I'd like us to sell a 2.8 inch FPV freestyle quadcopter as a build kit, about 300 a year, to hobby pilots who assemble and repair it at home with hex drivers and a soldering iron. They crash a lot, on grass and concrete, in dry weather up to 40 °C. An arm has to take 100 N at the motor without staying bent, and a nose-first hit mustn't land on the lens. With props on, it should fit a bag compartment of 200 by 170 mm.

It flies on the pilot's own 4S pack: 14.8 V, about 60 g, XT30 plug, 15 mm strap. People yank that plug, so count on 30 N. I want 110 g dry with the video gear on board, 560 W at full throttle, a 3 N peak from each motor, and at least four times the flying weight while full throttle is held. It must take standard gear: motors with four M2 holes on a 9 mm circle, a control board on 25.5 mm square holes, a 20 mm wide camera with M2 side threads, and video transmitters on 25.5 or 20 mm squares. Camera tilt should adjust from 15 to 35 degrees up, and pilots should be able to plug in USB-C without opening the body.

We have a small machine shop with mills, routers, lathes, saws and sheet bending, plus printers. Outside firms do moulding, casting, stamping, forging, circuit boards and catalogue parts. The printers run rigid plastics only, and nobody on our list cuts carbon or glass laminate.

## Design

**Fitting four props round a body**

The bag and the props settle the plan view. A 2.8 inch prop sweeps 71 mm, and a 20 mm camera with a structural side each way makes a body about 31 mm wide over its screw heads. A square layout is the obvious start. The 170 mm limit allows a pitch of 99 mm, but then the blade tips come within 49.5 − 35.5 = 14 mm of the centreline, and the body needs 15.4. A square of 109 mm clears the body but is 180 mm long. So I stretch it sideways, with motors 109 mm apart across and 78 mm fore and aft. Front and rear props pass 7 mm apart, and the nearest body feature, a camera screw head, stays 3.6 mm from a tip. Over the props it measures 180 by 149 mm.

Next, thrust. With ideal power T^1.5/√(2ρA) and a prop efficiency of 0.6, 3 N from a 71 mm disc takes about 89 W, which at 40,000 rpm is 21 mN m. A catalogue 1304 outrunner of 5000 KV gives 1.91 mN m an ampere, so 12 A less 0.4 A idle makes 22 mN m. That is enough for a short peak, with little over. Its two 2 by 4 mm ball bearings and shaft clip come with it. The prop sits straight on the bell, on a 1.5 mm shaft and two M2 screws.

Four motors at 12 A would draw 48 A, far above an XT30's 30 A. The flight processor therefore lets 38 A through for one second, which is 38 × 14.8 = 562 W, then holds 30 A. At 7.5 A a motor, thrust falls to about 3 × (7.5/12)^(2/3) = 2.2 N. The windings then carry about 9 A and are rated for 6 A, so even that lasts only seconds. At 6 A, less the idle current, thrust follows torque down to 3 × 5.6/11.6 = 1.45 N.

**Arms that bend late**

Separate bolted arms would be cheap to replace, but each adds a joint that works loose, and screws and overlap where mass is short. I choose a one-piece bottom plate, and accept that a ruined arm means moving everything to a new one.

Carbon laminate would be the lightest choice, but none of our suppliers cuts it. A printed nylon frame is some forty times softer than aluminium. That leaves aluminium, 3 mm thick, with arms that taper from about 9.5 to 7 mm. I mill a flute 3.8 mm wide and 2.2 mm deep under the outer part of each arm, where bending is smaller. The weakest section is the flute's inner end on a rear arm: section modulus 9.0 mm³, 34 mm from the motor. In 7075-T6 at 500 MPa it yields at 500 × 9.0/34 = 130 N. In 6061-T6 at 275 MPa it would yield at 73 N and fail the brief. A plain 2.5 mm plate would be about as strong there, but its second moment is 11.8 mm⁴ against 15.1, and I want the stiffness for the gyro.

Stiffness is still a worry. I estimate 30 N/mm at the motor, and with about 12 g out there the arm rings near 250 Hz. Hovering runs at about 15,600 rpm, which is 260 Hz. Balanced motors and props and a softly mounted board lessen the shaking but don't part the two. Wider arms or a shallower flute must move the arm's note off the hover, by an amount still to be worked out before release, and a flight has to prove it.

**Twenty-four millimetres between plates**

Inside the body I stack downwards from the battery. The pack lies on the top plate on three soft X-shaped grips. Its strap needs a 3 mm gap below that plate, then the transmitter takes 6 mm. The control board's top is 5.6 mm above the lower plate, which leaves 9.4 mm for plugs and leads, and 24 mm in all. Separate flight and motor boards would add about 5.6 mm. The transmitter's plug already reaches within 3.2 mm of the transmitter, so they don't fit, and one board does both jobs.

I turn that board 45 degrees, so each edge faces a motor and each bridge's three leads land on the nearest edge. Two of its corners then stick out between the arms, where there is room. It floats on silicone grommets with 1 mm free all round. The USB-C socket hangs under its middle, 0.5 mm inside the belly, behind a 13 by 7.5 mm opening.

The camera's longest corner swings on 10.5 mm, and its pivot is 10.8 mm above the lower plate, so it just clears. It hangs between two 3 mm plates of milled 7075-T6. Turf or a stone can get between them and would strike a bare lens, so a clear shield presses over the lens rim. Its skirt stands on the camera's face, and its 1.5 mm pane stays 0.5 mm off the glass. With a plate stiffness of 750 N mm, 100 N on the pane's middle bends it by 100 × 5.7² × 2.46/(16π × 750) = 0.21 mm. The plates' noses stand 1 mm ahead of the shield at its furthest. Nylon mounts fill a window in each plate and carry the pivot screws. Tightening those sets the tilt by friction, and a set screw in an arc slot stops it at 10 and 40 degrees. A soft bumper reaches 1.4 mm further forward than the plates. At the rear, two turned 6061-T6 standoffs, 3.5 mm thick, hold the plates apart.

The standoffs also carry the rear mount, which holds the battery plug and antennas. Two nylon fingers catch in the plug's side grips. A 30 N pull puts 15 N in each, acting 0.8 mm off its middle, which makes about 19 MPa in a section of 5.6 by 0.9 mm. It also bends the finger outward, by 12 × 6²/(2 × 1700 × 0.34) = 0.37 mm, and the barb reaches only 0.4 mm.

**Making 300 kits**

Plates are milled from sheet and anodised. The camera mounts, side walls, rear mount and capacitor seat are nylon powder prints in PA12: at 300 a year they need no tooling, and the antenna tubes and sprung fingers would need awkward slides in a mould. PA12 doesn't stretch, so sleeves grip by crush ribs and walls locate on pegs. The grips and bumper work only by being soft. Our printers can't make them, so they are moulded in TPU. The lens shield is moulded too, in clear polycarbonate, because a printed one would be cloudy.

Motors, props, connectors, camera and radio gear are bought. Motor leads run taped along the arms, pass under the side walls and come down on the board from above. The transmitter has a keyed plug at each end of its harness, and no lead is fixed to the top plate.

Press nuts need a vice, so our shop fits them in every bottom plate, spares included. The build starts with buzzer, capacitor seat and bumper on that plate. Motors follow, on M2 × 5 screws that end level with the 2 mm motor base, short of the windings. Then come the board, on four M2 × 10 screws that go down through its grommets into threads of the plate, the standoffs and the rear mount, and all soldering happens with nothing overhead. The camera cage and side walls go on next, and the transmitter slides through a wall window onto shelves, where it is plugged in. Eight screws close the lid, and the same eight open it for repair. Props go on last.

**Where it stands against the brief**

- Bag, 200 by 170 mm: met, at 180 by 149 mm.
- Dry mass, 110 g: missed, at about 126 g. The two plates weigh 36 g, the motors 34 g and the transmitter 9 g. Laminate plates would save about 15 g. Will the buyer take 126 g, or 111 g if we find a laminate cutter, plus what motors and a board for 9 A add?
- Power, 560 W: calculated for one second at 38 A, then 444 W at 30 A. To be tested. This relies on firmware that holds the plug to 30 A afterwards, and there is no fuse. Is one second enough for the buyer? A short after soldering could start a fire, so the kit has an XT30 lead with a 5 A fuse for first power-up after each build or repair. With the props off the craft draws about 2 A.
- Thrust, 3 N peak from each motor: calculated, but for three motors at once at most, since four would need 48 A. To be tested.
- Four times the flying weight, held: missed beyond a few seconds. The plug's 30 A gives 8.8 N against 1.82 N of weight, or 4.8 times, but the motors' rated 6 A gives 5.8 N, or 3.2 times. Motors and board must be rated to hold 9 A a motor, which may add weight. Which motor and transistors do that, and what they weigh, has to be worked out.
- Arm, 100 N: calculated at 130 N. To be tested.
- Plug pull, 30 N: not shown. The fingers bear it at 19 MPa, but with 0.15 mm of play a side the plug can slip off a barb as they bend. They must be thicker; that size and the bar they stand on, which isn't worked out, have to be settled before release. To be tested.
- Tilt, 15 to 35 degrees: met, at 10 to 40.
- Lens kept off a nose-first hit: met on flat concrete, by 1 mm at the plates and more at the bumper. The front props strike before either. Calculated on grass: turf or a stone between the plates meets the shield, which at 100 N still clears the glass by 0.3 mm. A fast hit square on a stone could break it. To be tested. The shield costs some picture and weight, and pulls off forward to be replaced.
- Standard motors, camera, pack and strap: met, with motor holes on the 9 mm circle, 20 mm between the camera mounts, a pocket for the XT30 and 19.9 mm between the wall bosses for the strap. A camera with only one thread a side works without the tilt stops. The lens shield fits only a rim 11.5 mm across that stands 2 mm off the camera's face. Any other lens stays bare to turf and stones, a miss until we mould a shield for it.
- Board on 25.5 mm holes: met, but a board with its USB socket at the edge couldn't use the opening in the belly.
- Transmitters: met on 25.5 mm squares, only partly on 20 mm. The top plate has those holes, but screw heads stand 0.5 mm proud there, the kit has no spacers to keep the strap's gap, and the side walls lose their upper screws. The kit needs 3 mm spacers, and captive nuts for those wall screws; their room has to be worked out, since a spacer 4 mm across would run 0.9 mm into a side wall's screw boss.
- USB without opening: met. A plug body is at most 12.35 by 6.5 mm, and the belly's opening 13 by 7.5 mm.
- Home assembly and repair with hex drivers and an iron: met. Every screw has a hex socket, of 1.3 or 0.9 mm. Cross-recess screws in the lid and bumper would need another driver, and nuts on the board a 4 mm spanner. The press nuts come fitted.
- Air at 40 °C: to be tested. The board relies on prop wash and on full throttle lasting seconds. A long, heavy run on the bench in still air would overheat it, so a temperature sensor among its transistors makes the firmware throttle back from 100 °C.

One more compromise: the front cage screws have only 2 mm of thread, in the 3 mm edge of a camera plate. After a hard crash I'd check those first.

**Four things before release**

The model that follows doesn't yet have motors and a board for 9 A, nor the spacers and captive nuts for a 20 mm transmitter. Its arms still ring close to the hover's speed, and the fingers that hold the battery plug are too thin, on a bar that isn't worked out. All four hold up its release.

design.py (build123d, millimetres) builds the pieces and their assembly, and ends with product, the parts list, where each made piece names the folder of its shop programs. Its other words: bodies: what moves as one, the first standing still; joins: how the copies of a body hold; joints: a tree, each at 0 in the pose drawn; holds_by: the pair that keeps a setting, or hand, or load; stops: copies that meet at the end of a range; cables: drawn only; order: each copy with the way it comes from, and how far; show: about six seconds of the product at work; in_place: wound, tied or threaded where it sits; yearly: how many are made in a year; spec: the ratings, loads, sizes and flows of such a product; drives: what moves each axis; tools: tool points with their payload; balances: it walks, flies, swims or balances. Part 1 of 2:

FILE: design.py
"""2.8 inch 4S FPV quadcopter. The nose points to -y, +x is the pilot's left; frame heights count from the bottom plate's underside."""
import math

from build123d import *


LOW = (Align.CENTER, Align.CENTER, Align.MIN)
HIGH = (Align.CENTER, Align.CENTER, Align.MAX)

# M2 fasteners
M2, M2_PITCH, M2_CLEAR = 2.0, 0.4, 2.2
BUTTON_D, BUTTON_H = 3.5, 1.3
FLAT_D, FLAT_H, SINK_D = 3.8, 1.2, 4.0  # countersunk head, and its seat in the top plate
FLAT_RIM, SINK_DROP = (FLAT_H - (d - M2) / 2 for d in (FLAT_D, SINK_D))  # each is round for this depth above its cone, so that the head lies flush
PRESS_NUT_D, PRESS_NUT_H, PRESS_FLANGE_D, PRESS_FLANGE_H = 3.0, 2.5, 3.8, 0.6
LIFT = BUTTON_H  # it stands on its screw heads and the bumper

# Frame
DECK = 3.0
POST_H, POST_D, POST_THREAD = 24.0, 3.5, 5.0
TOP_T = 2.5
CEILING = DECK + POST_H
ROOF = CEILING + TOP_T
POST_X, POST_Y = 8.8, 33.8
MOTOR_X, MOTOR_Y, ARM_ANGLE = 54.5, 39.0, 30.0
MOTOR_PCD, SHAFT_HOLE, TIP_NUT = 9.0, 5.0, 8.2  # 4 x M2 on the 9 mm motor circle
STACK, SMALL_STACK = 25.5, 20.0  # standard flight controller and transmitter squares
STACK_R = STACK / math.sqrt(2)
BOARD_Y, VTX_Y = -3.5, -2.3
WELL_D, WELL_DEPTH, VENT_W = 29.4, 1.2, 2.4
WELL_VENTS = [(4, -12.3, -7), (4, 7, 12.3), (8, -10.5, -1), (8, 1, 10.5), (12, -5, 5), (0, -13, -8), (0, 8, 13)]  # x, from y, to y
NOSE_VENTS = [(0, -46, -34.3), (4, -46, -33.8), (8, -43, -25.2)]
USB_WAY_W, USB_WAY_L, USB_WAY_R = 7.5, 13.0, 2.5  # passes the body of a USB-C plug
FLUTE_W, FLUTE_DEPTH, FLUTE_XS = 3.8, 2.2, (26.0, 44.0)
TIE_D, TIE_HOLES = 3.3, [(13.2, 19.5), (13.3, -24.2)]
TIE_SLOT = (9.2, 17.5, 22.5)
TAIL_SLOT = [(0, 26.4, 12), (7.6, 25.2, 1.8), (7.6, 29.4, 1.8), (0, 31.4, 12)]
BUMPER_Y = -49.4
# Outlines are corners (x, y, radius) of the left half; a motor pad's are (along the arm, across it, radius)
PAD = [(-2.3, 7.8, 2.2), (0.9, 5.3, 2.2), (4.9, 6.5, 2.2), (7, 3.3, 2.2), (12, 1.6, 1.8), (12, -1.4, 1.8), (7, -4.4, 4), (3.8, -8, 1.6), (-3, -5.2, 18)]
NOSE = [(2.4, -52.4, 2), (4.8, -48.8, 3), (11, -47, 4), (15.9, -47.6, 2.2), (15.9, -26.2, 4.3), (45.8, -39.5, 3)]
WAIST = [(44, -30.6, 20), (17.6, -16.2, 5), (17.8, -8.8, 4), (21.4, -5.6, 2.8), (21.4, -1.4, 2.8), (18, 1.8, 4), (18.2, 9.5, 4)]
TAIL = [(46.2, 35.6, 3), (12.3, 17.9, 6), (12.3, 40, 3.5), (0, 32.2, 9)]
TOP = [(5.6, -32.8, 1.2), (10.5, -41.7, 0.6), (14.1, -41.7, 0.6), (15.6, -39.8, 2), (15.6, -33, 3), (13.8, -30.5, 3), (13.8, -19, 3), (15.7, -16.8, 3), (15.7, -13, 3),
       (12.7, -10.5, 3), (12.7, 5.5, 3), (15.7, 8.3, 3), (15.7, 12.4, 2.6), (10.8, 14.2, 2), (10.8, 29.2, 3), (12.4, 31.4, 3), (12.4, 40.4, 3.6), (0, 32.8, 9)]
RELIEF_W, RELIEF_DEPTH = 11.2, 1.2  # a channel along the top plate's underside
HOLLOW_W, HOLLOW_L, HOLLOW_R = 16.4, 58.0, 3.5  # the channel is wider between the ends
SPARE_Y, SPARE_SINK = -33.3, 3.4
LIGHT_D, LIGHT_Y, LIGHT_HEAD_D, LIGHT_DOME = 1.2, 4.0, 1.6, 0.4  # a light pipe over the transmitter's lamp

# Battery grips
GRIP_L, GRIP_W, GRIP_H, GRIP_END_R, GRIP_PITCH = 18.4, 6.0, 1.3, 1.1, 20.0
GRIP_ROOT_L, GRIP_ROOT_W, GRIP_ROOT_WALL, GRIP_BARB, GRIP_BARB_H = 14.0, 3.0, 0.9, 0.3, 1.0  # the hollow root fills a slot of the top plate, and its barb catches under it
GRIP_YS = [VTX_Y + k * GRIP_PITCH for k in (-1, 0, 1)]

# Camera cage; its outlines are corners (y, z, radius)
CAGE_X, CAGE_T, CAGE_BEVEL = 12.6, 3.0, 0.4
CAGE_TOP_Y, CAGE_FOOT_YS = -38.0, (-36.0, -42.0)
CAGE = [(-33.3, DECK, 0.6), (-47.3, DECK, 1), (-54.7, 10, 3), (-54.7, 17.5, 3), (-45.8, ROOF, 1), (-42.5, ROOF, 0.6), (-42.5, CEILING, 0.8), (-35, CEILING, 0.6), (-35, 23, 2), (-33.3, 20.5, 2)]
CAGE_SEAT = [(-49.4, 16.8, 1.2), (-45, 10.6, 1.2), (-39.2, 10.6, 1.2), (-39.2, 18.5, 1.2), (-41.5, 22.4, 1.2), (-45.6, 22.4, 1.2)]
CAGE_WINDOWS = [[(-50.8, 15.6, 0.9), (-50.8, 10.4, 0.9), (-47.2, 5.8, 0.9), (-45.4, 8.2, 0.9)],
                [(-44.2, 5.6, 0.9), (-39, 5.6, 0.9), (-39, 8.6, 0.9), (-43.2, 8.6, 0.9)],
                [(-37.5, 9, 0.9), (-34.7, 9, 0.9), (-34.7, 18.5, 0.9), (-37.5, 18.5, 0.9)]]
CAGE_THREAD = 4.0
CHEEK = [(-50.4, 16.8, 1.5), (-45.4, 8.6, 1.5), (-36, 8, 1.5), (-30.5, 11.5, 1.5), (-30.5, 19, 1.5), (-38, 23.4, 1.5), (-46, 23.4, 1.5)]
CHEEK_HOLES, CHEEK_HOLE_D, CHEEK_TIGHT = [(-42.8, 20.4), (-41.2, 17.6)], 1.4, 0.08
PIVOT_Y, PIVOT_Z = -42.5, 13.8
CAMERA_W, CAMERA_H, CAMERA_BACK, CAMERA_FRONT, CAMERA_THREAD = 20.0, 18.0, 8.5, 5.5, 5.0  # 20 mm FPV camera, two M2 threads a side
CAMERA_CORNER = 3.0
LENS_D, LENS_FRONT = 11.5, 7.5
SHIELD_T, SHIELD_GAP, SHIELD_WALL, SHIELD_BEVEL, SHIELD_TIGHT = 1.5, 0.5, 1.1, 1.0, 0.04  # the lens shield swings on a radius of 11.1, a millimetre inside the cage's noses
TILT, TILT_MIN, TILT_MAX = 20.0, 10.0, 40.0
STOP_R, STOP_ANGLE, STOP_SLOT, STOP_L, STOP_OUT = 4.2, 160.0, 2.3, 6.0, 2.0  # a set screw in each side of the camera runs in an arc of the mount
STOP_PLAY = math.degrees((STOP_SLOT - M2) / 2 / STOP_R)

# Side walls: rows (y, outer x at the deck, at the sill, at the ceiling); outlines (y, z, radius)
WALL_T, SILL = 1.4, 14.0
WALL_ROWS = [(-33, 13.8, 14.1, 13.6), (-15, 17.2, 15.6, 13.4), (9, 17.6, 15.6, 12.4), (22, 15.2, 14.2, 10.8), (29, 13, 13, 10.8), (32.6, 12.8, 12.8, 12.7)]
WALL = [(-15.4, DECK, 0.5), (8.4, DECK, 0.5), (9.5, 5.4, 1.5), (23, 6.6, 3), (32.4, 12.5, 2), (32.4, CEILING, 0.5), (-30.5, CEILING, 0.5), (-32.8, 22, 2), (-32.8, 9.5, 2), (-28, 7, 3), (-16.4, 5.4, 1.5)]
WINDOW_YS = (-18.6, 14.6)
WALL_WINDOW = [(WINDOW_YS[0], SILL + 0.6, 2), (WINDOW_YS[1], SILL + 0.6, 2), (WINDOW_YS[1], 24.4, 1), (WINDOW_YS[0], 24.4, 1)]
JAMB_T, JAMB_L, SHELF_T, WALL_PLAY = 3.2, 3.0, 1.2, 0.2  # a thick jamb at each end of the window, whose shelf takes an ear of the transmitter
WALL_PAD = (-32.8, -31, 12, 19)  # bears on the camera mount: from y, to y, from z, to z
WALL_PEGS, PEG_D, PEG_L, PEG_FOOT_D, PEG_FOOT_H = [(15.7, -13.6), (16, 6.6)], 1.9, 2.2, 2.6, 1.6
# The bulge over the board's corner: rows (z, distance outside the board's edge); the board floats with 1 mm all round
BULGE, BULGE_ROOM = [(DECK, 1.9), (12.2, 1.9), (SILL + 0.5, -0.6)], [(DECK - 1, 1), (11.9, 1), (13.6, -1)]
BOSS_D, BOSS_H = 5.6, 3.0  # a 15 mm battery strap passes between the bosses, over the transmitter

# Nose bumper: rows (y, half width, bottom, top, corner cut)
BUMPER_ROWS = [(-46.4, 5.8, -1.2, 4.3, 0.8), (-51.2, 7.4, -LIFT, 4.8, 1.4), (-56.1, 4.8, -0.2, 3.6, 0.6)]
BUMPER_PLAY, BUMPER_DENT = 0.1, (7.0, 2.0, 0.6)

# Rear mount
SLEEVE_D, SLEEVE_H = 6.3, POST_H - 0.2  # short, so that the screws clamp the standoffs
RIB_ARC, RIB_LEAD = 50.0, 2.0  # crush ribs in each sleeve and tube
SLEEVE_RIBS, SLEEVE_TIGHT = (60, 180, 300), 0.08
TUBE_RIBS, TUBE_TIGHT = (90, 270), 0.3  # these press into the antenna's soft jacket
MARK_ZS, MARK_L, MARK_W, MARK_DEPTH = (10.4, 15.9, 21.4), 4.2, 1.2, 0.5  # crosses sunk in the sleeves' outer sides
WEB_T, WEB_Z = 3.0, (12.0, 25.5)
AERIAL_EYE, AERIAL_EYE_D, AERIAL_L = (-4.8, 13.4), 1.3, 31.0  # the receiver's quarter-wave aerial trails from this eye (x, z)
TUBE_D, TUBE_L, TUBE_TOP, TUBE_WAY = 6.5, 9.5, Vector(8.3, 43.0, 30.2), Vector(0.2, 0.46, 0.87).normalized()
COAX_WAY_W, COAX_WAY_H, COAX_X, COAX_Z, COAX_SPLAY = 2.6, 3.2, 4.7, 21.4, 8.0  # passes a U.FL plug through tube and web; nylon doesn't stretch, so its corners notch the bore
ELBOW_D, ELBOW_W, ELBOW_DROP = 3.4, 3.3, 0.5  # the plug turns in this room under the tube's floor
PLUG_W, PLUG_H, PLUG_L, PLUG_KEY = 5.2, 10.2, 10.0, 1.3  # XT30 male body
PLUG_PITCH, PLUG_PIN_D, PLUG_CUP_D, PLUG_CUP_L = 5.0, 2.0, 2.4, 3.0
PLUG_SHROUD, PLUG_GRIP_W, PLUG_GRIP_DEPTH, PLUG_GRIP_ZS = 0.6, 7.0, 0.5, (-9.2, -7.2)  # the wall round its pins, and the sunk grip in each side
POCKET_WALL, POCKET_TILT, POCKET_MOUTH = 1.2, 15.0, (0, 43.6, 22)  # the plug's face is flush with the mouth, so the battery's XT30 seats on it
POCKET_PLAY, POCKET_LEAD = 0.15, 0.3
FINGER_L, FINGER_W, FINGER_T, FINGER_GAP, BARB_H, BARB_L = 6.0, 5.6, 0.9, 0.6, 0.4, 1.4  # two sprung fingers catch in the plug's grips
FINGER_ROOT = 1.6  # the bar that each finger stands on, which takes the pull of unplugging the battery
POCKET_L = FINGER_ROOT + FINGER_L - PLUG_GRIP_ZS[0] - POCKET_PLAY
POCKET = Plane(POCKET_MOUTH, x_dir=(-1, 0, 0), z_dir=(0, math.cos(math.radians(POCKET_TILT)), math.sin(math.radians(POCKET_TILT))))
STEM_D, STEM_BEND_R, STEM_L, ANTENNA_WAY = 3.1, 25.0, 11.5, Vector(0.47, 0.32, 0.82).normalized()
RADOME_D, RADOME_L = 10.6, 12.5

# Catalogue 1304 outrunner, 9 slots and 12 poles, which comes built and balanced; heights count from the base's underside
BASE_D, BASE_T, BASE_SCALLOP = 13.0, 2.0, (7.0, 2.4)
TUBE_OD, TUBE_SHOULDER_D, TUBE_BORE, TUBE_H = 5.5, 6.4, 3.2, 7.4
BEARING_D, BEARING_W, BEARING_RING = 4.0, 2.0, 2.7  # 672ZZ
STATOR_D, STATOR_H, STATOR_Z, SLOTS = 13.0, 4.0, 3.0, 9
YOKE_D, TOOTH_W, SHOE_T, SHOE_GAP = 7.0, 1.2, 0.5, 0.9
COIL_R, COIL_W, COIL_END = (3.8, 5.8), 2.4, 0.5
AIR_GAP, POLES, MAGNET_ARC, MAGNET_H = 0.2, 12, 25.0, 5.0
BELL_D, RING_ID, RING_Z = 17.6, 16.0, 2.4
SHIM_T, END_PLAY = 0.5, 0.05
COVER_Z = TUBE_H + SHIM_T
MAGNET_TOP, COMB_H, COMB_TOOTH = RING_Z + MAGNET_H, 1.5, (1.0, 0.6)  # the cover's skirt centres the ring, and its teeth space the magnets
RING_TOP, RIM_TOP, SPOKE_END, HUB_TOP = 8.3, 8.6, 8.8, 9.9
HUB_R, RIM_R, WINDOW_R, WINDOW_W, SPOKE_W, WINDOW_CORNER = 4.9, 6.8, 4.1, 5.0, 0.9, 0.8
BELL_BEVEL, GLUE = 0.2, 0.04
SHAFT_D, SHAFT_END, SHAFT_TOP = 2.0, -1.8, 12.9
CLIP_D, CLIP_T, CLIP_OD = 1.5, 0.4, 4.0  # DIN 6799 clip under the base
PROP_SHAFT, PROP_PCD = 1.5, 5.0  # T-mount: 1.5 mm shaft, M2 holes 5 mm apart

# Catalogue props, 2.8 x 1.8 inch: rows (radius, width seen from above, thickness)
PROP_PITCH, BLADES, BLADE_Z, BLADE_RISE = 46.0, 3, 3.0, 4.2
BLADE_ROWS = [(4, 5.2, 2.2), (8, 7.8, 1.7), (13, 10.4, 1.3), (19, 11, 1.0), (25, 10, 0.8), (30, 8.4, 0.65), (33.5, 6.6, 0.5), (35.4, 4.4, 0.4)]
BLADE_CAMBER, TRAILING_EDGE = 0.04, 0.2  # NACA four-digit sections
PROP_HUB_D, PROP_HUB_H, PROP_FOOT_H, PROP_BOSS_D, PROP_BOSS_H, PROP_DRAFT = 10.4, 6.2, 1.0, 2.8, 1.8, 1.0
PROP_SEAT, PROP_SEAT_D = 5.0, 3.7  # screw seats
PROP_CORE_Y, PROP_CORE_L, PROP_CORE_W, PROP_CORE_H = 2.9, 3.2, 1.7, 4.6

# Control board, in its own axes
BOARD_W, BOARD_T, BOARD_CORNER, BOARD_HOLE = 32.5, 1.6, 5.5, 3.0
GROMMET_D, GROMMET_FOOT, GROMMET_HEAD = 5.0, 4.0, 2.0
BOARD_Z = DECK + GROMMET_FOOT
BOARD = Location((0, BOARD_Y, BOARD_Z), (0, 0, 45))
PHASE_PITCH, PHASE_OUT, PHASE_HOLE = 4.0, 14.85, 1.0
BATTERY_PADS, BATTERY_HOLE = [(8.0, 7.9), (7.75, 14.0)], 2.2
CAP_PADS, CAP_HOLE = [(9.6, 10.4), (7.25, 10.9)], 0.8
RX_PADS, BUZZER_PADS, SIGNAL_HOLE = [(-7 - 1.5 * k, 7.0) for k in range(4)], [(-7.5, -14.75), (-7.5, -13.25)], 0.7
VTX_SOCKET, SOCKET_W, SOCKET_T, SOCKET_H = (-10.25, -7.0), 6.0, 2.9, 4.25  # JST SH, 4 pins
SH_W, SH_T, SH_L, SH_IN = 5.0, 1.9, 5.0, 3.0  # its plug, and how deep that goes in
SIGNAL_TIGHT = 0.04
USB_W, USB_T, USB_H, USB_SHELL, USB_ANGLE = 8.94, 3.16, 6.5, 0.3, 45  # upright USB-C socket, under the board's middle

# Bought electrics
CAP_D, CAP_H, CAP_Y = 6.3, 12.0, 21.8
SEAT_D, SEAT_FLOOR, SEAT_H, SEAT_PEG, SEAT_PLAY = 8.4, 0.8, 1.6, 4.0, 0.3
BUZZER_D, BUZZER_H, BUZZER_TOP, BUZZER_Y, BUZZER_PITCH, BUZZER_PIN, BUZZER_PLAY = 9.0, 4.2, 3.6, -28.8, 4.0, 5.4, 0.2
VTX_W, VTX_L, VTX_H, VTX_EAR = 22.0, 30.0, 6.0, 4.8
VTX_TOP, VTX_END = CEILING - BOSS_H, (STACK + VTX_EAR) / 2
VTX_PORT_X, VTX_STEP_W, VTX_STEP_L = 4.5, 14.0, 4.5  # power and camera plug into its front, the antennas onto a step at its back
MIPI_W, MIPI_T, MIPI_L, MIPI_IN = 7.0, 1.6, 4.0, 2.0  # the camera's plug
UFL_D, UFL_H, UFL_SOCKET_D, UFL_SOCKET_H, UFL_TAIL = 2.8, 2.2, 2.0, 1.2, 3.6  # U.FL
RX_W, RX_T, RX_X, RX_Y, RX_TAB = 10.0, 2.6, -5.2, 22.6, (6.0, 7.0)  # the receiver stands against a tab (wide, high) of the capacitor's seat
LEAD_D, TAPE_T, TAPE_XS = 1.1, 0.2, (35.0, 40.0)  # the motor leads, and the cloth tape that holds them on each arm

MOTORS = {"front left": (1, -1), "front right": (-1, -1), "rear right": (-1, 1), "rear left": (1, 1)}
BELL_ANGLES = (23, 35, 8, 82)
BRIDGE_ANGLES = (180, 90, 0, 270)  # the board's edge that faces each motor


def arm_angle(sx, sy):
    return math.degrees(math.atan2(sy * math.sin(math.radians(ARM_ANGLE)), sx * math.cos(math.radians(ARM_ANGLE))))


def on_arm(sx, sy, along, across=0.0):
    """A point of a motor pad; across points away from the other arm of that side."""
    c, s = math.cos(math.radians(ARM_ANGLE)), math.sin(math.radians(ARM_ANGLE))
    return sx * (MOTOR_X + along * c - across * s), sy * (MOTOR_Y + along * s + across * c)


def arm_middle(sy, x):
    """The middle of the front (-1) or rear (1) left arm at x, and half the arm's width there."""
    edges = [NOSE[-2:], WAIST[:2]] if sy < 0 else [TAIL[:2], [WAIST[-1], on_arm(1, 1, *PAD[-1][:2])]]
    slopes = [(b[1] - a[1]) / (b[0] - a[0]) for a, b in edges]
    ys = [a[1] + slope * (x - a[0]) for (a, _), slope in zip(edges, slopes)]
    return Vector(x, sum(ys) / 2), abs(ys[0] - ys[1]) / 2 / math.hypot(1, sum(slopes) / 2)


def arm_place(sx, sy, xs):
    """On an arm's middle line at the first x, heading for the second; and the length between the two."""
    a, b = (Vector(sx * p.X, p.Y) for p, _ in (arm_middle(sy, x) for x in xs))
    return Plane(a, x_dir=b - a, z_dir=(0, 0, 1)).location, (b - a).length


def polar(r, angle):
    return r * math.cos(math.radians(angle)), r * math.sin(math.radians(angle))


def spun(x, y, angle):
    c, s = polar(1, angle)
    return round(x * c - y * s, 6), round(x * s + y * c, 6)


def both(points):
    return [(s * x, *rest) for x, *rest in points for s in ((1, -1) if x else (1,))]


def square(side, y):
    return both([(side / 2, y - side / 2), (side / 2, y + side / 2)])


def whole(half):
    return half + [(-x, y, r) for x, y, r in reversed(half) if x]


def profile(corners):
    """A flat outline through corners (x, y, radius)."""
    with BuildSketch(mode=Mode.PRIVATE) as sketch:
        with BuildLine():
            ends = []
            for a, (x, y, r), b in zip(corners[-1:] + corners[:-1], corners, corners[1:] + corners[:1]):
                p = Vector(x, y)
                u, v = (Vector(a[:2]) - p).normalized(), (Vector(b[:2]) - p).normalized()
                half = math.acos(u.dot(v)) / 2
                ends.append((p + u * (r / math.tan(half)), p + v * (r / math.tan(half))))
                if r:
                    ThreePointArc(ends[-1][0], p + (u + v).normalized() * (r / math.sin(half) - r), ends[-1][1])
            for (_, start), (end, _) in zip(ends, ends[1:] + ends[:1]):
                Line(start, end)
        make_face()
    return sketch.sketch


def turned(points):
    """The half section (radius, z) of a round piece."""
    with BuildSketch(Plane.XZ, mode=Mode.PRIVATE) as sketch:
        Polygon(*points, align=None)
    return sketch.sketch


MOTOR_HOLES = [on_arm(*m, *polar(MOTOR_PCD / 2, 45 + 90 * k)) for m in MOTORS.values() for k in range(4)]
BOARD_HOLES = [(x, BOARD_Y + y) for x, y in (polar(STACK_R, 90 * k) for k in range(4))]
POSTS = both([(POST_X, POST_Y)])
CAGE_FEET = both([(CAGE_X, y) for y in CAGE_FOOT_YS])
PRESS_NUTS = [on_arm(*m, TIP_NUT) for m in MOTORS.values()] + square(STACK, BOARD_Y) + [(0, BUMPER_Y)]
FRAME_SCREWS = POSTS + both([(CAGE_X, CAGE_TOP_Y)])
VTX_SCREWS = square(STACK, VTX_Y)
SPARE_HOLES = square(SMALL_STACK, VTX_Y) + both([(CAGE_X, SPARE_Y)])
VENTS = both([(x, BOARD_Y + a, BOARD_Y + b) for x, a, b in WELL_VENTS] + NOSE_VENTS + [TIE_SLOT])
PHASE_PADS = [[spun(k * PHASE_PITCH, PHASE_OUT, angle) for k in (-1, 0, 1)] for angle in BRIDGE_ANGLES]


# ---- Frame

def bottom_outline():
    front, rear = ([(*on_arm(1, sy, u, v), r) for u, v, r in PAD] for sy in (-1, 1))
    return profile(whole(NOSE + front + WAIST + rear[::-1] + TAIL))


def cross(length, width, end, root):
    """An X of two bars, with end and root radii."""
    arm = [(length / 2, -width / 2, end), (length / 2, width / 2, end), (width / 2, width / 2, root)]
    return profile([(*spun(x, y, 45 + 90 * k), r) for k in range(4) for x, y, r in arm])


def grip_root(grow=0.0):
    return cross(GRIP_ROOT_L + 2 * grow, GRIP_ROOT_W + 2 * grow, 1.2 + grow, 0.8 - grow)


def flutes():
    with BuildSketch(mode=Mode.PRIVATE) as sketch:
        for place, length in (arm_place(*m, FLUTE_XS) for m in MOTORS.values()):
            with Locations(place * Pos(length / 2, 0)):
                SlotCenterToCenter(length, FLUTE_W)
    return sketch.sketch


def usb_way():
    return Pos(0, BOARD_Y) * profile([(sx * USB_WAY_W / 2, sy * USB_WAY_L / 2, USB_WAY_R) for sx, sy in ((1, -1), (1, 1), (-1, 1), (-1, -1))])


def top_hollow():
    return profile([(sx * HOLLOW_W / 2, sy * HOLLOW_L / 2, HOLLOW_R) for sx, sy in ((1, -1), (1, 1), (-1, 1), (-1, -1))])


def make_bottom_plate():
    with BuildPart() as plate:
        extrude(bottom_outline(), DECK, dir=(0, 0, 1))
        with Locations((0, BOARD_Y, DECK)):
            Cylinder(WELL_D / 2, WELL_DEPTH, align=HIGH, mode=Mode.SUBTRACT)
        with BuildSketch():
            for x, y0, y1 in VENTS:
                with Locations((x, (y0 + y1) / 2)):
                    SlotOverall(y1 - y0, VENT_W, rotation=90)
            add(usb_way())
            add(profile(whole(TAIL_SLOT)))
            for d, places in ((M2_CLEAR, MOTOR_HOLES + POSTS + CAGE_FEET + both(WALL_PEGS)), (M2, BOARD_HOLES), (SHAFT_HOLE, [on_arm(*m, 0) for m in MOTORS.values()]),
                              (TIE_D, both(TIE_HOLES)), (BUZZER_D + BUZZER_PLAY, [(0, BUZZER_Y)]), (SEAT_PEG, [(0, CAP_Y)])):
                with Locations(*places):
                    Circle(d / 2)
        extrude(amount=DECK, mode=Mode.SUBTRACT)
        with Locations(*[(x, y, DECK) for x, y in PRESS_NUTS]):
            CounterBoreHole(PRESS_NUT_D / 2, PRESS_FLANGE_D / 2 + 0.05, PRESS_FLANGE_H)
        extrude(flutes(), FLUTE_DEPTH, dir=(0, 0, 1), mode=Mode.SUBTRACT)
    return plate.part


def make_top_plate():
    with BuildPart() as plate:
        extrude(profile(whole(TOP)), TOP_T, dir=(0, 0, 1))
        Box(RELIEF_W, 3 * POST_Y, RELIEF_DEPTH, align=LOW, mode=Mode.SUBTRACT)
        extrude(top_hollow(), RELIEF_DEPTH, dir=(0, 0, 1), mode=Mode.SUBTRACT)
        with BuildSketch():
            with Locations(*[(0, y) for y in GRIP_YS]):
                add(grip_root())
            with Locations((0, LIGHT_Y)):
                Circle(LIGHT_D / 2)
        extrude(amount=TOP_T, mode=Mode.SUBTRACT)
        for d, drop, places in ((SINK_D, SINK_DROP, FRAME_SCREWS + VTX_SCREWS), (SPARE_SINK, 0, SPARE_HOLES)):
            with Locations(*[(x, y, TOP_T - drop) for x, y in places]):
                CounterSinkHole(M2_CLEAR / 2, d / 2, counter_sink_angle=90)
    return plate.part


def make_x_grip():
    neck = TOP_T - RELIEF_DEPTH
    with BuildPart() as grip:
        extrude(cross(GRIP_L, GRIP_W, GRIP_END_R, 0.9), GRIP_H, dir=(0, 0, 1))
        chamfer(grip.edges().group_by(Axis.Z)[-1], 0.4)
        extrude(grip_root(), neck, dir=(0, 0, -1))
        extrude(Pos(0, 0, -neck) * grip_root(GRIP_BARB), GRIP_BARB_H, dir=(0, 0, -1))
        chamfer(grip.edges().group_by(Axis.Z)[0], 2 * GRIP_BARB)
        extrude(grip_root(-GRIP_ROOT_WALL), neck + GRIP_BARB_H, dir=(0, 0, -1), mode=Mode.SUBTRACT)
    return grip.part


def make_status_light():
    with BuildPart() as pipe:
        Cylinder(LIGHT_HEAD_D / 2, LIGHT_DOME, align=LOW)
        fillet(pipe.edges().sort_by(Axis.Z)[-1], LIGHT_DOME - 0.1)
        Cylinder((LIGHT_D - GLUE) / 2, TOP_T - RELIEF_DEPTH, align=HIGH)
        chamfer(pipe.edges().sort_by(Axis.Z)[0], 0.2)
    return pipe.part


def make_standoff():
    with BuildPart() as post:
        Cylinder(POST_D / 2, POST_H, align=LOW)
        chamfer(post.edges().filter_by(GeomType.CIRCLE), 0.2)
        Cylinder(M2 / 2, POST_THREAD, align=LOW, mode=Mode.SUBTRACT)
        with Locations((0, 0, POST_H)):
            Cylinder(M2 / 2, POST_THREAD, align=HIGH, mode=Mode.SUBTRACT)
    return post.part


# Tapped holes of a camera plate: y, the edge's z, the way in, length
CAGE_TAPS = [(CAGE_TOP_Y, CEILING, -1, CAGE_THREAD), (CAGE_FOOT_YS[0], DECK, 1, CAGE_WINDOWS[2][0][1] - DECK), (CAGE_FOOT_YS[1], DECK, 1, CAGE_WINDOWS[1][0][1] - DECK)]


def make_camera_plate():
    """Lies flat: its x and y are the frame's y and z."""
    with BuildPart() as plate:
        extrude(profile(CAGE), CAGE_T / 2, both=True)
        chamfer([e for e in plate.edges() if e.bounding_box().size.Z < 0.01], CAGE_BEVEL)
        for window in [CAGE_SEAT] + CAGE_WINDOWS:
            extrude(profile(window), CAGE_T, both=True, mode=Mode.SUBTRACT)
        for y, z, way, length in CAGE_TAPS:
            with Locations(Plane((y, z, 0), z_dir=(0, way, 0))):
                Cylinder(M2 / 2, length + 0.3, align=LOW, mode=Mode.SUBTRACT)
    return plate.part


def make_camera_mount_left():
    """A cheek between camera and plate, with a plug that fills the plate's big window."""
    with BuildPart() as mount:
        extrude(Plane.YZ.offset(CAMERA_W / 2) * profile(CHEEK), CAGE_X - CAGE_T / 2 - CAMERA_W / 2, dir=(1, 0, 0))
        with BuildSketch(Plane.YZ.offset(CAGE_X - CAGE_T / 2)):
            offset(profile(CAGE_SEAT), CHEEK_TIGHT / 2)
        extrude(amount=CAGE_T)
        with BuildSketch(Plane.YZ):
            with Locations((PIVOT_Y, PIVOT_Z)):
                Circle(M2_CLEAR / 2)
            with Locations(*CHEEK_HOLES):
                Circle(CHEEK_HOLE_D / 2)
            with BuildLine():
                arc = CenterArc((PIVOT_Y, PIVOT_Z), STOP_R, STOP_ANGLE - TILT_MAX + STOP_PLAY, TILT_MAX - TILT_MIN - 2 * STOP_PLAY)
            SlotArc(arc, STOP_SLOT)
        extrude(amount=2 * CAGE_X, mode=Mode.SUBTRACT)
    return mount.part


def make_camera_mount_right():
    with BuildPart() as mount:
        add(mirror(make_camera_mount_left(), Plane.YZ, mode=Mode.PRIVATE))
    return mount.part


def hood(rows):
    """A faceted cap over the board."""
    with BuildPart(mode=Mode.PRIVATE) as cap:
        for z, gap in rows:
            with BuildSketch(Plane((0, BOARD_Y, z))):
                RectangleRounded(BOARD_W + 2 * gap, BOARD_W + 2 * gap, BOARD_CORNER + gap, rotation=45)
        loft(ruled=True)
    return cap.part


def flank(inset):
    """The body's half, from the middle out to the side wall's skin less inset."""
    with BuildPart(mode=Mode.PRIVATE) as half:
        for y, foot, sill, top in WALL_ROWS:
            with BuildSketch(Plane.XZ.offset(-y)):
                Polygon((-1 - inset, DECK - 1), (foot - inset, DECK - 1), (sill - inset, SILL), (top - inset, CEILING + 1), (-1 - inset, CEILING + 1), align=None)
        loft(ruled=True)
    return half.part


def jambs():
    """Blocks from each of the transmitter's screws to beyond the window's end."""
    with BuildPart(mode=Mode.PRIVATE) as blocks:
        with BuildSketch(Plane.YZ):
            for s, end in zip((-1, 1), WINDOW_YS):
                ear, foot = VTX_Y + s * STACK / 2, VTX_TOP - VTX_H - WALL_PLAY - SHELF_T
                Polygon(*[(ear, foot), (end + s * JAMB_L, foot), (end + s * JAMB_L, CEILING + 1), (ear, CEILING + 1)][::s], align=None)
        extrude(amount=2 * CAGE_X)
    return blocks.part


def make_side_wall_left():
    """Stands on two pegs; its front end bears on the camera mount, and its rear end laps onto the sleeve."""
    with BuildPart() as wall:
        add(flank(0))
        extrude(Plane.YZ * profile(WALL), 2 * CAGE_X, dir=(1, 0, 0), mode=Mode.INTERSECT)
        add(split(hood(BULGE), Plane.YZ.offset(WALL_ROWS[1][2] - WALL_T / 2), mode=Mode.PRIVATE))
        add(extrude(Plane.YZ * profile(WALL_WINDOW), 2 * CAGE_X, dir=(1, 0, 0), mode=Mode.PRIVATE) - jambs(), mode=Mode.SUBTRACT)
        with Locations((CAGE_X, VTX_Y, CEILING)):
            Box(CAGE_X, STACK, BOSS_H, align=HIGH, mode=Mode.SUBTRACT)
        add(flank(WALL_T) - jambs(), mode=Mode.SUBTRACT)
        add(flank(JAMB_T), mode=Mode.SUBTRACT)
        add(hood(BULGE_ROOM), mode=Mode.SUBTRACT)
        with Locations((CAGE_X, VTX_Y, VTX_TOP)):
            Box(CAGE_X, 2 * (VTX_END + WALL_PLAY), VTX_H + WALL_PLAY, align=HIGH, mode=Mode.SUBTRACT)
        with Locations((POST_X, POST_Y)):
            Cylinder(SLEEVE_D / 2 + WALL_PLAY, CEILING, align=LOW, mode=Mode.SUBTRACT)
        y0, y1, z0, z1 = WALL_PAD
        with Locations((CAGE_X - CAGE_T / 2 + WALL_PLAY, y0, z0)):
            Box(2, y1 - y0, z1 - z0, align=Align.MIN)
        with Locations(*[(x, y, DECK) for x, y in WALL_PEGS]):
            Cylinder(PEG_FOOT_D / 2, PEG_FOOT_H, align=LOW)
            Cylinder(PEG_D / 2, PEG_L, align=HIGH)
        chamfer(wall.edges().group_by(Axis.Z)[0], 0.3)
        with Locations(*[(x, y, VTX_TOP) for x, y in VTX_SCREWS if x > 0]):
            Cylinder(BOSS_D / 2, BOSS_H, align=LOW)
            Cylinder(M2_CLEAR / 2 + 0.05, BOSS_H, align=LOW, mode=Mode.SUBTRACT)
    return wall.part


def make_side_wall_right():
    with BuildPart() as wall:
        add(mirror(make_side_wall_left(), Plane.YZ, mode=Mode.PRIVATE))
    return wall.part


def bumper_body():
    with BuildPart(mode=Mode.PRIVATE) as body:
        for y, w, z0, z1, c in BUMPER_ROWS:
            with BuildSketch(Plane.XZ.offset(-y)):
                Polygon((c - w, z0), (w - c, z0), (w, z0 + c), (w, z1 - c), (w - c, z1), (c - w, z1), (-w, z1 - c), (-w, z0 + c), align=None)
        loft(ruled=True)
    return body.part


def bumper_mouth():
    """The room for the bottom plate's nose."""
    nose = profile(whole([(x + BUMPER_PLAY, y - BUMPER_PLAY, r) for x, y, r in NOSE[:4]] + [(NOSE[4][0], NOSE[4][1], 0)]))
    return extrude(nose, DECK + BUMPER_PLAY, dir=(0, 0, 1), mode=Mode.PRIVATE)


def bumper_screw_hole(below=0.0):
    section = [(0, -LIFT - below - 0.1), (FLAT_D / 2, -LIFT - below - 0.1), (FLAT_D / 2, FLAT_RIM - LIFT), (M2_CLEAR / 2, FLAT_RIM + (FLAT_D - M2_CLEAR) / 2 - LIFT), (M2_CLEAR / 2, 0), (0, 0)]
    return Pos(0, BUMPER_Y) * revolve(turned(section), Axis.Z, mode=Mode.PRIVATE)


def make_nose_bumper():
    with BuildPart() as bumper:
        add(bumper_body())
        add(bumper_mouth(), mode=Mode.SUBTRACT)
        with BuildSketch(Plane((0, BUMPER_ROWS[-1][0], sum(BUMPER_ROWS[-1][2:4]) / 2), x_dir=(1, 0, 0), z_dir=(0, 1, 0))):
            RectangleRounded(*BUMPER_DENT[:2], 0.4)
        extrude(amount=BUMPER_DENT[2], mode=Mode.SUBTRACT)
        add(bumper_screw_hole(), mode=Mode.SUBTRACT)
    return bumper.part


def plug_section(grow=0.0):
    """The XT30's outline, keyed by two bevelled corners."""
    w, h, key = PLUG_W / 2 + grow, PLUG_H / 2 + grow, PLUG_KEY + 0.6 * grow
    return profile(whole([(w - key, -h, 0), (w, key - h, 0), (w, h, max(grow, 0.2))]))


def ribbed_bore(d, length, ribs, angles, tight):
    """The room for a rod d that enters at z = 0: ribs of that length, with ramped starts, grip it."""
    crest, root = (d - tight) / 2, d / 2 + SEAT_PLAY
    rib = revolve(turned([(root, 0), (root, ribs), (crest, ribs), (crest, RIB_LEAD)]), Axis.Z, RIB_ARC, mode=Mode.PRIVATE)
    with BuildPart(mode=Mode.PRIVATE) as bore:
        Cylinder((d + SEAT_PLAY) / 2, length, align=LOW)
        with Locations(*[Rot(0, 0, angle - RIB_ARC / 2) for angle in angles]):
            add(rib, mode=Mode.SUBTRACT)
    return bore.part


def antenna_bore(inboard):
    """The antenna's plug goes first: down between the ribs, and round an elbow that is widened toward the frame's middle, on the side inboard (1 or -1) of y."""
    with BuildPart(mode=Mode.PRIVATE) as bore:
        add(ribbed_bore(STEM_D, TUBE_L, TUBE_L - RIB_LEAD, TUBE_RIBS, TUBE_TIGHT))
        Box(COAX_WAY_H, COAX_WAY_W, TUBE_L + ELBOW_DROP, align=LOW)
        with Locations((0, inboard * (ELBOW_W - COAX_WAY_W) / 2, TUBE_L + ELBOW_DROP)):
            Cylinder(ELBOW_D / 2, ELBOW_W, rotation=(90, 0, 0))
    return bore.part


def make_rear_mount():
    foot = TUBE_TOP - TUBE_WAY * TUBE_L
    with BuildPart() as mount:
        with Locations(*[(x, y, DECK) for x, y in POSTS]):
            Cylinder(SLEEVE_D / 2, SLEEVE_H, align=LOW)
        with BuildSketch(Plane.XZ.offset(-POST_Y - WEB_T / 2)):
            Polygon((-POST_X, WEB_Z[0]), (-POST_X / 2, WEB_Z[0]), (-PLUG_W / 2, WEB_Z[0] + 2), (PLUG_W / 2, WEB_Z[0] + 2), (POST_X / 2, WEB_Z[0]), (POST_X, WEB_Z[0]), (POST_X, WEB_Z[1]), (-POST_X, WEB_Z[1]), align=None)
        extrude(amount=WEB_T / 2 + 0.4, both=True)
        extrude(POCKET * plug_section(POCKET_WALL), POCKET_L, dir=-POCKET.z_dir)
        tubes = [Plane((s * foot.X, foot.Y, foot.Z), z_dir=(s * TUBE_WAY.X, TUBE_WAY.Y, TUBE_WAY.Z)) for s in (1, -1)]
        for tube in tubes:
            with BuildSketch(Plane(tube.origin, x_dir=tube.x_dir, z_dir=-tube.y_dir)):
                add(profile([(0, -TUBE_D / 2, 0), (TUBE_D / 2, -TUBE_D / 2, TUBE_D / 2 - 0.5), (TUBE_D / 2, TUBE_L, 0.3), (0, TUBE_L, 0)]))
            revolve(axis=Axis(tube.origin, tube.z_dir))
        for s, tube in zip((1, -1), tubes):
            with Locations(Plane(tube.from_local_coords((0, 0, TUBE_L)), x_dir=(0, tube.z_dir.Z, -tube.z_dir.Y), z_dir=-tube.z_dir)):
                add(antenna_bore(-s), mode=Mode.SUBTRACT)
            with BuildSketch(Plane((s * COAX_X, POST_Y - 3, COAX_Z), x_dir=(0, 0, 1), z_dir=(*polar(1, 90 - s * COAX_SPLAY), 0))):
                Rectangle(COAX_WAY_H, COAX_WAY_W)
            extrude(amount=foot.Y - POST_Y + 4, mode=Mode.SUBTRACT)
        with Locations(*[Location((x, y, DECK), (0, 0, 90)) for x, y in POSTS]):
            add(ribbed_bore(POST_D, POST_H, POST_H, SLEEVE_RIBS, SLEEVE_TIGHT), mode=Mode.SUBTRACT)
        for s in (1, -1):
            with BuildSketch(Plane.YZ.offset(s * (POST_X + SLEEVE_D / 2 - MARK_DEPTH))):
                with Locations(*[(POST_Y, z) for z in MARK_ZS]):
                    add(cross(MARK_L, MARK_W, 0.2, 0.1))
            extrude(amount=s * SLEEVE_D, mode=Mode.SUBTRACT)
        with Locations(Plane((AERIAL_EYE[0], POST_Y, AERIAL_EYE[1]), z_dir=(0, 1, 0))):
            Cylinder(AERIAL_EYE_D / 2, 2 * SLEEVE_D, mode=Mode.SUBTRACT)
        # The plug goes in at the mouth, up to a shoulder; its leads run on through
        extrude(POCKET * plug_section(POCKET_PLAY), PLUG_L, dir=-POCKET.z_dir, mode=Mode.SUBTRACT)
        loft([POCKET * plug_section(POCKET_PLAY + POCKET_LEAD), POCKET.offset(-POCKET_LEAD) * plug_section(POCKET_PLAY)], ruled=True, mode=Mode.SUBTRACT)
        extrude(POCKET * plug_section(-PLUG_SHROUD), 2 * PLUG_L, dir=-POCKET.z_dir, mode=Mode.SUBTRACT)
        catch = POCKET.offset(PLUG_GRIP_ZS[0] + POCKET_PLAY)
        with BuildSketch(catch.offset(-FINGER_L)):
            Rectangle(PLUG_W + 2 * (POCKET_PLAY + FINGER_T + FINGER_GAP), FINGER_W + 2 * FINGER_GAP)
        extrude(amount=FINGER_L + BARB_L + FINGER_GAP, mode=Mode.SUBTRACT)
        with BuildSketch(Plane(catch.origin, x_dir=POCKET.x_dir, z_dir=POCKET.y_dir)):
            back = POCKET_PLAY + FINGER_T
            finger = [(-BARB_H, 0), (POCKET_PLAY + POCKET_LEAD, -BARB_L), (back, -BARB_L), (back, FINGER_L), (POCKET_PLAY, FINGER_L), (POCKET_PLAY, 0)]
            for s in (1, -1):
                Polygon(*[(s * (PLUG_W / 2 + x), y) for x, y in finger[::s]], align=None)
        extrude(amount=FINGER_W / 2, both=True)
        with BuildSketch(Plane(POCKET.from_local_coords((0, 0, -4)), x_dir=(1, 0, 0), z_dir=POCKET.y_dir)):
            SlotOverall(4.2, 1.1)
            SlotOverall(4.2, 1.1, rotation=90)
        extrude(amount=PLUG_H, mode=Mode.SUBTRACT)
    return mount.part


def make_capacitor_seat():
    with BuildPart() as seat:
        Cylinder(SEAT_D / 2, SEAT_H, align=LOW)
        with Locations((RX_X, 0, 0)):
            Box(WALL_T, *RX_TAB, align=(Align.MIN, Align.CENTER, Align.MIN))
            Box(-RX_X, RX_TAB[0], SEAT_FLOOR, align=(Align.MIN, Align.CENTER, Align.MIN))
        with Locations((0, 0, SEAT_FLOOR)):
            Cylinder((CAP_D + SEAT_PLAY) / 2, SEAT_H, align=LOW, mode=Mode.SUBTRACT)
        Cylinder((SEAT_PEG - SEAT_PLAY) / 2, DECK - 0.2, align=HIGH)
        chamfer(seat.edges().sort_by(Axis.Z)[0], 0.3)
    return seat.part


# ---- Motor

def make_motor_base():
    seat, bore, tube, lead = BEARING_D / 2, TUBE_BORE / 2, TUBE_OD / 2, 0.15
    with BuildPart() as base:
        revolve(turned([(seat + lead, 0), (BASE_D / 2, 0), (BASE_D / 2, BASE_T), (TUBE_SHOULDER_D / 2, BASE_T), (TUBE_SHOULDER_D / 2, STATOR_Z), (tube, STATOR_Z),
                        (tube, TUBE_H - lead), (tube - lead, TUBE_H), (seat + lead, TUBE_H), (seat, TUBE_H - lead), (seat, TUBE_H - BEARING_W), (bore, TUBE_H - BEARING_W),
                        (bore, BEARING_W), (seat, BEARING_W), (seat, lead)]), Axis.Z)
        with PolarLocations(BASE_SCALLOP[0], 4):
            Cylinder(BASE_SCALLOP[1], BASE_T, align=LOW, mode=Mode.SUBTRACT)
        with PolarLocations(MOTOR_PCD / 2, 4, 45):
            Cylinder(M2 / 2, BASE_T, align=LOW, mode=Mode.SUBTRACT)
    return base.part


def bell_windows(reach):
    """The small window on +x and the wide one on -x, out to the radius reach."""
    with BuildSketch(mode=Mode.PRIVATE) as small:
        Circle(reach)
        with Locations((WINDOW_R, 0)):
            Rectangle(BELL_D, WINDOW_W, align=(Align.MIN, Align.CENTER), mode=Mode.INTERSECT)
        fillet(small.vertices(), WINDOW_CORNER)
    with BuildSketch(mode=Mode.PRIVATE) as wide:
        Circle(reach)
        Circle(HUB_R, mode=Mode.SUBTRACT)
        for angle in (0, 120, 240):
            Rectangle(BELL_D, WINDOW_W + 2 * SPOKE_W, rotation=angle, align=(Align.MIN, Align.CENTER), mode=Mode.SUBTRACT)
        fillet(wide.vertices(), WINDOW_CORNER)
    return [small.face(), wide.faces().sort_by(Axis.X)[0]]


def make_bell_cover():
    skirt, rim, gap = RING_ID / 2, BELL_D / 2, 360 / POLES - MAGNET_ARC
    with BuildPart() as cover:
        revolve(turned([(SHAFT_D / 2, COVER_Z), (RIM_R, COVER_Z), (RIM_R, MAGNET_TOP), (skirt, MAGNET_TOP), (skirt, RING_TOP), (rim, RING_TOP), (rim, RIM_TOP - BELL_BEVEL),
                        (rim - BELL_BEVEL - SPOKE_END + RIM_TOP, SPOKE_END), (HUB_R + 0.5, HUB_TOP), (SHAFT_D / 2, HUB_TOP)]), Axis.Z)
        for z, reach in ((RIM_TOP, rim + 2), (COVER_Z, RIM_R - 0.1)):
            with BuildSketch(Plane.XY.offset(z)):
                with PolarLocations(0, 3):
                    add(bell_windows(reach))
            extrude(amount=HUB_TOP - z, mode=Mode.SUBTRACT)
        small = bell_windows(rim + 2)[0]
        bevel = loft([Pos(0, 0, HUB_TOP - 2 * BELL_BEVEL) * small, Pos(0, 0, HUB_TOP) * offset(small, BELL_BEVEL, mode=Mode.PRIVATE)], ruled=True, mode=Mode.PRIVATE)
        with PolarLocations(0, 3):
            add(bevel, mode=Mode.SUBTRACT)
        with BuildSketch(Plane.XY.offset(MAGNET_TOP)):
            with PolarLocations((RIM_R + skirt) / 2, POLES, MAGNET_ARC + gap / 2):
                Rectangle(*COMB_TOOTH)
        extrude(amount=-COMB_H)
        with PolarLocations(PROP_PCD / 2, 4):
            Cylinder(M2 / 2, HUB_TOP, align=LOW, mode=Mode.SUBTRACT)
    return cover.part


def make_flux_ring():
    with BuildPart() as ring:
        with BuildSketch(Plane.XY.offset(RING_Z)):
            Circle(BELL_D / 2)
            Circle(RING_ID / 2, mode=Mode.SUBTRACT)
        extrude(amount=RING_TOP - RING_Z)
    return ring.part


GROOVE_Z = (-SHIM_T - CLIP_T, -SHIM_T + 0.05)

def make_motor_shaft():
    """The cover stops on its collar, which stands the end play above the upper bearing."""
    r, collar, tip, lead = SHAFT_D / 2, BEARING_RING / 2, PROP_SHAFT / 2, 0.15
    with BuildPart() as shaft:
        revolve(turned([(0, SHAFT_END), (r - lead, SHAFT_END), (r, SHAFT_END + lead), (r, GROOVE_Z[0]), (CLIP_D / 2, GROOVE_Z[0]), (CLIP_D / 2, GROOVE_Z[1]), (r, GROOVE_Z[1]),
                        (r, TUBE_H + END_PLAY), (collar, TUBE_H + END_PLAY), (collar, COVER_Z), (r, COVER_Z),
                        (r, HUB_TOP - lead), (r - lead, HUB_TOP), (tip, HUB_TOP), (tip, SHAFT_TOP - lead), (tip - lead, SHAFT_TOP), (0, SHAFT_TOP)]), Axis.Z)
    return shaft.part


def make_stator_core():
    with BuildPart() as core:
        with BuildSketch(Plane.XY.offset(STATOR_Z)):
            Circle(STATOR_D / 2)
            Circle(STATOR_D / 2 - SHOE_T, mode=Mode.SUBTRACT)
            with PolarLocations(STATOR_D / 2, SLOTS):
                Rectangle(4 * SHOE_T, SHOE_GAP, mode=Mode.SUBTRACT)
            with PolarLocations(0, SLOTS, 180 / SLOTS):
                Rectangle((STATOR_D - SHOE_T) / 2, TOOTH_W, align=(Align.MIN, Align.CENTER))
            Circle(YOKE_D / 2)
            Circle((TUBE_OD + GLUE) / 2, mode=Mode.SUBTRACT)
        extrude(amount=STATOR_H)
    return core.part


def make_stator_winding():
    """Nine coils, and the cross-overs that link them under the yoke."""
    with BuildPart() as winding:
        for k in range(SLOTS):
            way = Vector(polar(1, (k + 0.5) * 360 / SLOTS))
            with BuildSketch(Plane(way * COIL_R[0] + Vector(0, 0, STATOR_Z + STATOR_H / 2), x_dir=(0, 0, 1), z_dir=way)):
                RectangleRounded(STATOR_H + 2 * COIL_END, COIL_W, 0.9)
                Rectangle(STATOR_H, TOOTH_W, mode=Mode.SUBTRACT)
            extrude(amount=COIL_R[1] - COIL_R[0])
        with BuildSketch(Plane.XY.offset(STATOR_Z - 0.1)):
            Circle(COIL_R[0] + 0.3)
            Circle(COIL_R[0] - 0.3, mode=Mode.SUBTRACT)
        extrude(amount=-0.3)
    return winding.part


def make_magnet():
    inner, outer = STATOR_D / 2 + AIR_GAP, (RING_ID - GLUE) / 2
    with BuildPart() as magnet:
        revolve(turned([(inner, RING_Z), (outer, RING_Z), (outer, MAGNET_TOP), (inner, MAGNET_TOP)]), Axis.Z, MAGNET_ARC)
    return magnet.part


def make_ring(bore, outside, height):
    with BuildPart() as ring:
        Cylinder(outside / 2, height, align=LOW)
        Hole(bore / 2)
    return ring.part


def make_shaft_clip():
    with BuildPart() as clip:
        with BuildSketch():
            Circle(CLIP_OD / 2)
            Circle(CLIP_D / 2, mode=Mode.SUBTRACT)
            Polygon((0, -0.64), (0.9, -0.64), (CLIP_OD, -1.6), (CLIP_OD, 1.6), (0.9, 0.64), (0, 0.64), align=None, mode=Mode.SUBTRACT)
        extrude(amount=CLIP_T)
    return clip.part


# ---- Props

def blade_rise(r, width):
    """From trailing to leading edge: the helix of the pitch, eased off at the root to stay within the hub."""
    return min(width * PROP_PITCH / (2 * math.pi * r), BLADE_RISE, 0.6 * width)


def aerofoil(chord, thick):
    """Points from the trailing edge over the back, round the nose at +x, and back along the face."""
    points = []
    for k in range(-8, 9):
        s = (1 - math.cos(math.pi * k / 8)) / 2
        half = 5 * thick * (0.2969 * math.sqrt(s) - 0.126 * s - 0.3516 * s ** 2 + 0.2843 * s ** 3 - 0.1036 * s ** 4) + TRAILING_EDGE / 2 * s
        points.append((chord * (0.5 - s), 4 * BLADE_CAMBER * chord * s * (1 - s) - math.copysign(half, k)))
    return points


def blade():
    with BuildPart(mode=Mode.PRIVATE) as part:
        for r, width, thick in BLADE_ROWS:
            rise = blade_rise(r, width)
            points = aerofoil(math.hypot(width, rise), thick)
            with BuildSketch(Plane((r, 0, BLADE_Z), x_dir=(0, width, rise), z_dir=(1, 0, 0))):
                with BuildLine():
                    Spline(*points)
                    Line(points[-1], points[0])
                make_face()
        loft()
    return part.part


def prop_hub():
    lean, r = math.tan(math.radians(PROP_DRAFT)), PROP_HUB_D / 2
    with BuildPart(mode=Mode.PRIVATE) as hub:
        revolve(turned([(0, 0), (r - 0.15, 0), (r - 0.15, PROP_FOOT_H), (r, PROP_FOOT_H), (r - lean * (PROP_HUB_H - PROP_FOOT_H), PROP_HUB_H), (PROP_BOSS_D / 2, PROP_HUB_H),
                        (PROP_BOSS_D / 2 - 0.1, PROP_HUB_H + PROP_BOSS_H), (0, PROP_HUB_H + PROP_BOSS_H)]), Axis.Z)
    return hub.part


def prop_seats():
    """The screw heads' seats, open to the top."""
    with BuildPart(mode=Mode.PRIVATE) as seats:
        with Locations(*both([(PROP_PCD / 2, 0, PROP_SEAT)])):
            Cone(PROP_SEAT_D / 2, PROP_SEAT_D / 2 + 0.04, PROP_HUB_H + PROP_BOSS_H - PROP_SEAT, align=LOW)
    return seats.part


def prop_cores():
    """Shaft bore, screw holes and two pockets that keep the hub's wall even, open to the underside."""
    with BuildPart(mode=Mode.PRIVATE) as cores:
        Cylinder(PROP_SHAFT / 2 + 0.02, SHAFT_TOP - HUB_TOP + 0.5, align=LOW)
        with Locations(*both([(PROP_PCD / 2, 0)])):
            Cone(M2_CLEAR / 2 + 0.05, M2_CLEAR / 2, PROP_SEAT, align=LOW)
        with BuildSketch():
            with Locations((0, PROP_CORE_Y), (0, -PROP_CORE_Y)):
                SlotOverall(PROP_CORE_L, PROP_CORE_W)
        extrude(amount=PROP_CORE_H, taper=PROP_DRAFT)
    return cores.part


def make_prop_ccw():
    with BuildPart() as prop:
        add(prop_hub())
        with PolarLocations(0, BLADES):
            add(blade())
        add(prop_seats(), mode=Mode.SUBTRACT)
        add(prop_cores(), mode=Mode.SUBTRACT)
    return prop.part


def make_prop_cw():
    with BuildPart() as prop:
        add(mirror(make_prop_ccw(), Plane.XZ, mode=Mode.PRIVATE))
    return prop.part


# ---- Electrics

def make_control_board():
    with BuildPart() as board:
        with BuildSketch():
            RectangleRounded(BOARD_W, BOARD_W, BOARD_CORNER)
            for d, places in ((BOARD_HOLE, square(STACK, 0)), (PHASE_HOLE, sum(PHASE_PADS, [])), (BATTERY_HOLE, BATTERY_PADS), (CAP_HOLE, CAP_PADS), (SIGNAL_HOLE, RX_PADS + BUZZER_PADS)):
                with Locations(*places):
                    Circle(d / 2, mode=Mode.SUBTRACT)
        extrude(amount=BOARD_T)
    return board.part


GROMMET_H = GROMMET_FOOT + BOARD_T + GROMMET_HEAD


def make_grommet():
    r, neck = GROMMET_D / 2, BOARD_HOLE / 2
    with BuildPart() as grommet:
        revolve(turned([(M2 / 2 + 0.03, 0), (r, 0), (r, GROMMET_FOOT), (neck, GROMMET_FOOT), (neck, GROMMET_FOOT + BOARD_T), (r, GROMMET_FOOT + BOARD_T), (r, GROMMET_H), (M2 / 2 + 0.03, GROMMET_H)]), Axis.Z)
    return grommet.part


def make_usb_socket():
    """Hangs from z = 0, its mouth downward."""
    with BuildPart() as socket:
        with BuildSketch():
            SlotOverall(USB_W, USB_T)
        extrude(amount=-USB_H)
        with BuildSketch(Plane.XY.offset(-USB_H)):
            SlotOverall(USB_W - 2 * USB_SHELL, USB_T - 2 * USB_SHELL)
        extrude(amount=USB_H - USB_SHELL, mode=Mode.SUBTRACT)
        Box(6.7, 0.7, USB_H - 1.7, align=HIGH)  # tongue
    return socket.part


def keyed(width, thick):
    """The section of a signal plug, keyed by two bevelled corners."""
    return profile(whole([(width / 2, -thick / 2, 0), (width / 2, thick / 2 - 0.5, 0), (width / 2 - 0.5, thick / 2, 0)]))


def make_board_socket():
    with BuildPart() as socket:
        Box(SOCKET_W, SOCKET_T, SOCKET_H, align=LOW)
        extrude(Pos(0, 0, SOCKET_H) * keyed(SH_W, SH_T), SH_IN, dir=(0, 0, -1), mode=Mode.SUBTRACT)
    return socket.part


def make_signal_plug(width, thick, length, depth):
    """The socket's mouth lies at z = 0."""
    with BuildPart() as plug:
        extrude(Pos(0, 0, -depth) * keyed(width + SIGNAL_TIGHT, thick), length, dir=(0, 0, 1))
        chamfer(plug.edges().group_by(Axis.Z)[0], 0.2)
    return plug.part


def make_coax_plug():
    with BuildPart() as plug:
        Cylinder(UFL_D / 2, UFL_H, align=LOW)
        with Locations((0, 0, UFL_H)):
            Box(1.4, UFL_TAIL, 1.4, align=(Align.CENTER, Align.MIN, Align.MAX))
        Cylinder(UFL_SOCKET_D / 2, UFL_SOCKET_H, align=LOW, mode=Mode.SUBTRACT)
    return plug.part


def make_lead_tape(sy):
    """A band round the front (-1) or rear (1) arm, and over its three leads."""
    def band(grow):
        sections = []
        for x, along in zip(TAPE_XS, (0, arm_place(1, sy, TAPE_XS)[1])):
            w = arm_middle(sy, x)[1] + 0.1 + grow
            sections.append(Plane.YZ.offset(along) * profile(whole([(w, -grow, 0), (w, DECK + grow + 0.1, 0), (1.5 * LEAD_D, DECK + LEAD_D + 0.15 + grow, 0)])))
        return sections

    with BuildPart() as tape:
        loft(band(TAPE_T), ruled=True)
        loft(band(0), ruled=True, mode=Mode.SUBTRACT)
    return tape.part


def make_capacitor():
    with BuildPart() as can:
        Cylinder(CAP_D / 2, CAP_H, align=LOW)
        fillet(can.edges().filter_by(GeomType.CIRCLE), 0.4)
        with Locations(*both([(1.25, 0, CAP_H)])):
            Cylinder(0.3, 0.8, align=LOW)
    return can.part


def make_buzzer():
    with BuildPart() as buzzer:
        Cylinder(BUZZER_D / 2, BUZZER_H, align=HIGH)
        fillet(buzzer.edges().sort_by(Axis.Z)[-1], 0.3)
        with Locations(*both([(BUZZER_PITCH / 2, 0)])):
            Cylinder(0.3, BUZZER_PIN, align=LOW)
        with Locations((0, 0, -BUZZER_H)):
            Cylinder(0.8, 1, align=LOW, mode=Mode.SUBTRACT)
    return buzzer.part


def make_battery_plug():
    with BuildPart() as plug:
        extrude(plug_section(), PLUG_L, dir=(0, 0, -1))
        extrude(plug_section(-PLUG_SHROUD), 6, dir=(0, 0, -1), mode=Mode.SUBTRACT)
        with Locations(*both([(PLUG_W / 2, 0, PLUG_GRIP_ZS[0])])):
            Box(2 * PLUG_GRIP_DEPTH, PLUG_GRIP_W, PLUG_GRIP_ZS[1] - PLUG_GRIP_ZS[0], align=LOW, mode=Mode.SUBTRACT)
        with GridLocations(0, PLUG_PITCH, 1, 2):
            Hole(PLUG_PIN_D / 2)
    return plug.part


def make_plug_pin():
    with BuildPart() as pin:
        with Locations((0, 0, -PLUG_L)):
            Cylinder(PLUG_PIN_D / 2, PLUG_L - 1, align=LOW)
            Cylinder(PLUG_CUP_D / 2, PLUG_CUP_L, align=HIGH)
        chamfer(pin.edges().sort_by(Axis.Z)[-1], 0.4)
    return pin.part


CAMERA_HOLES = [(0, 0), polar(STOP_R, STOP_ANGLE)]
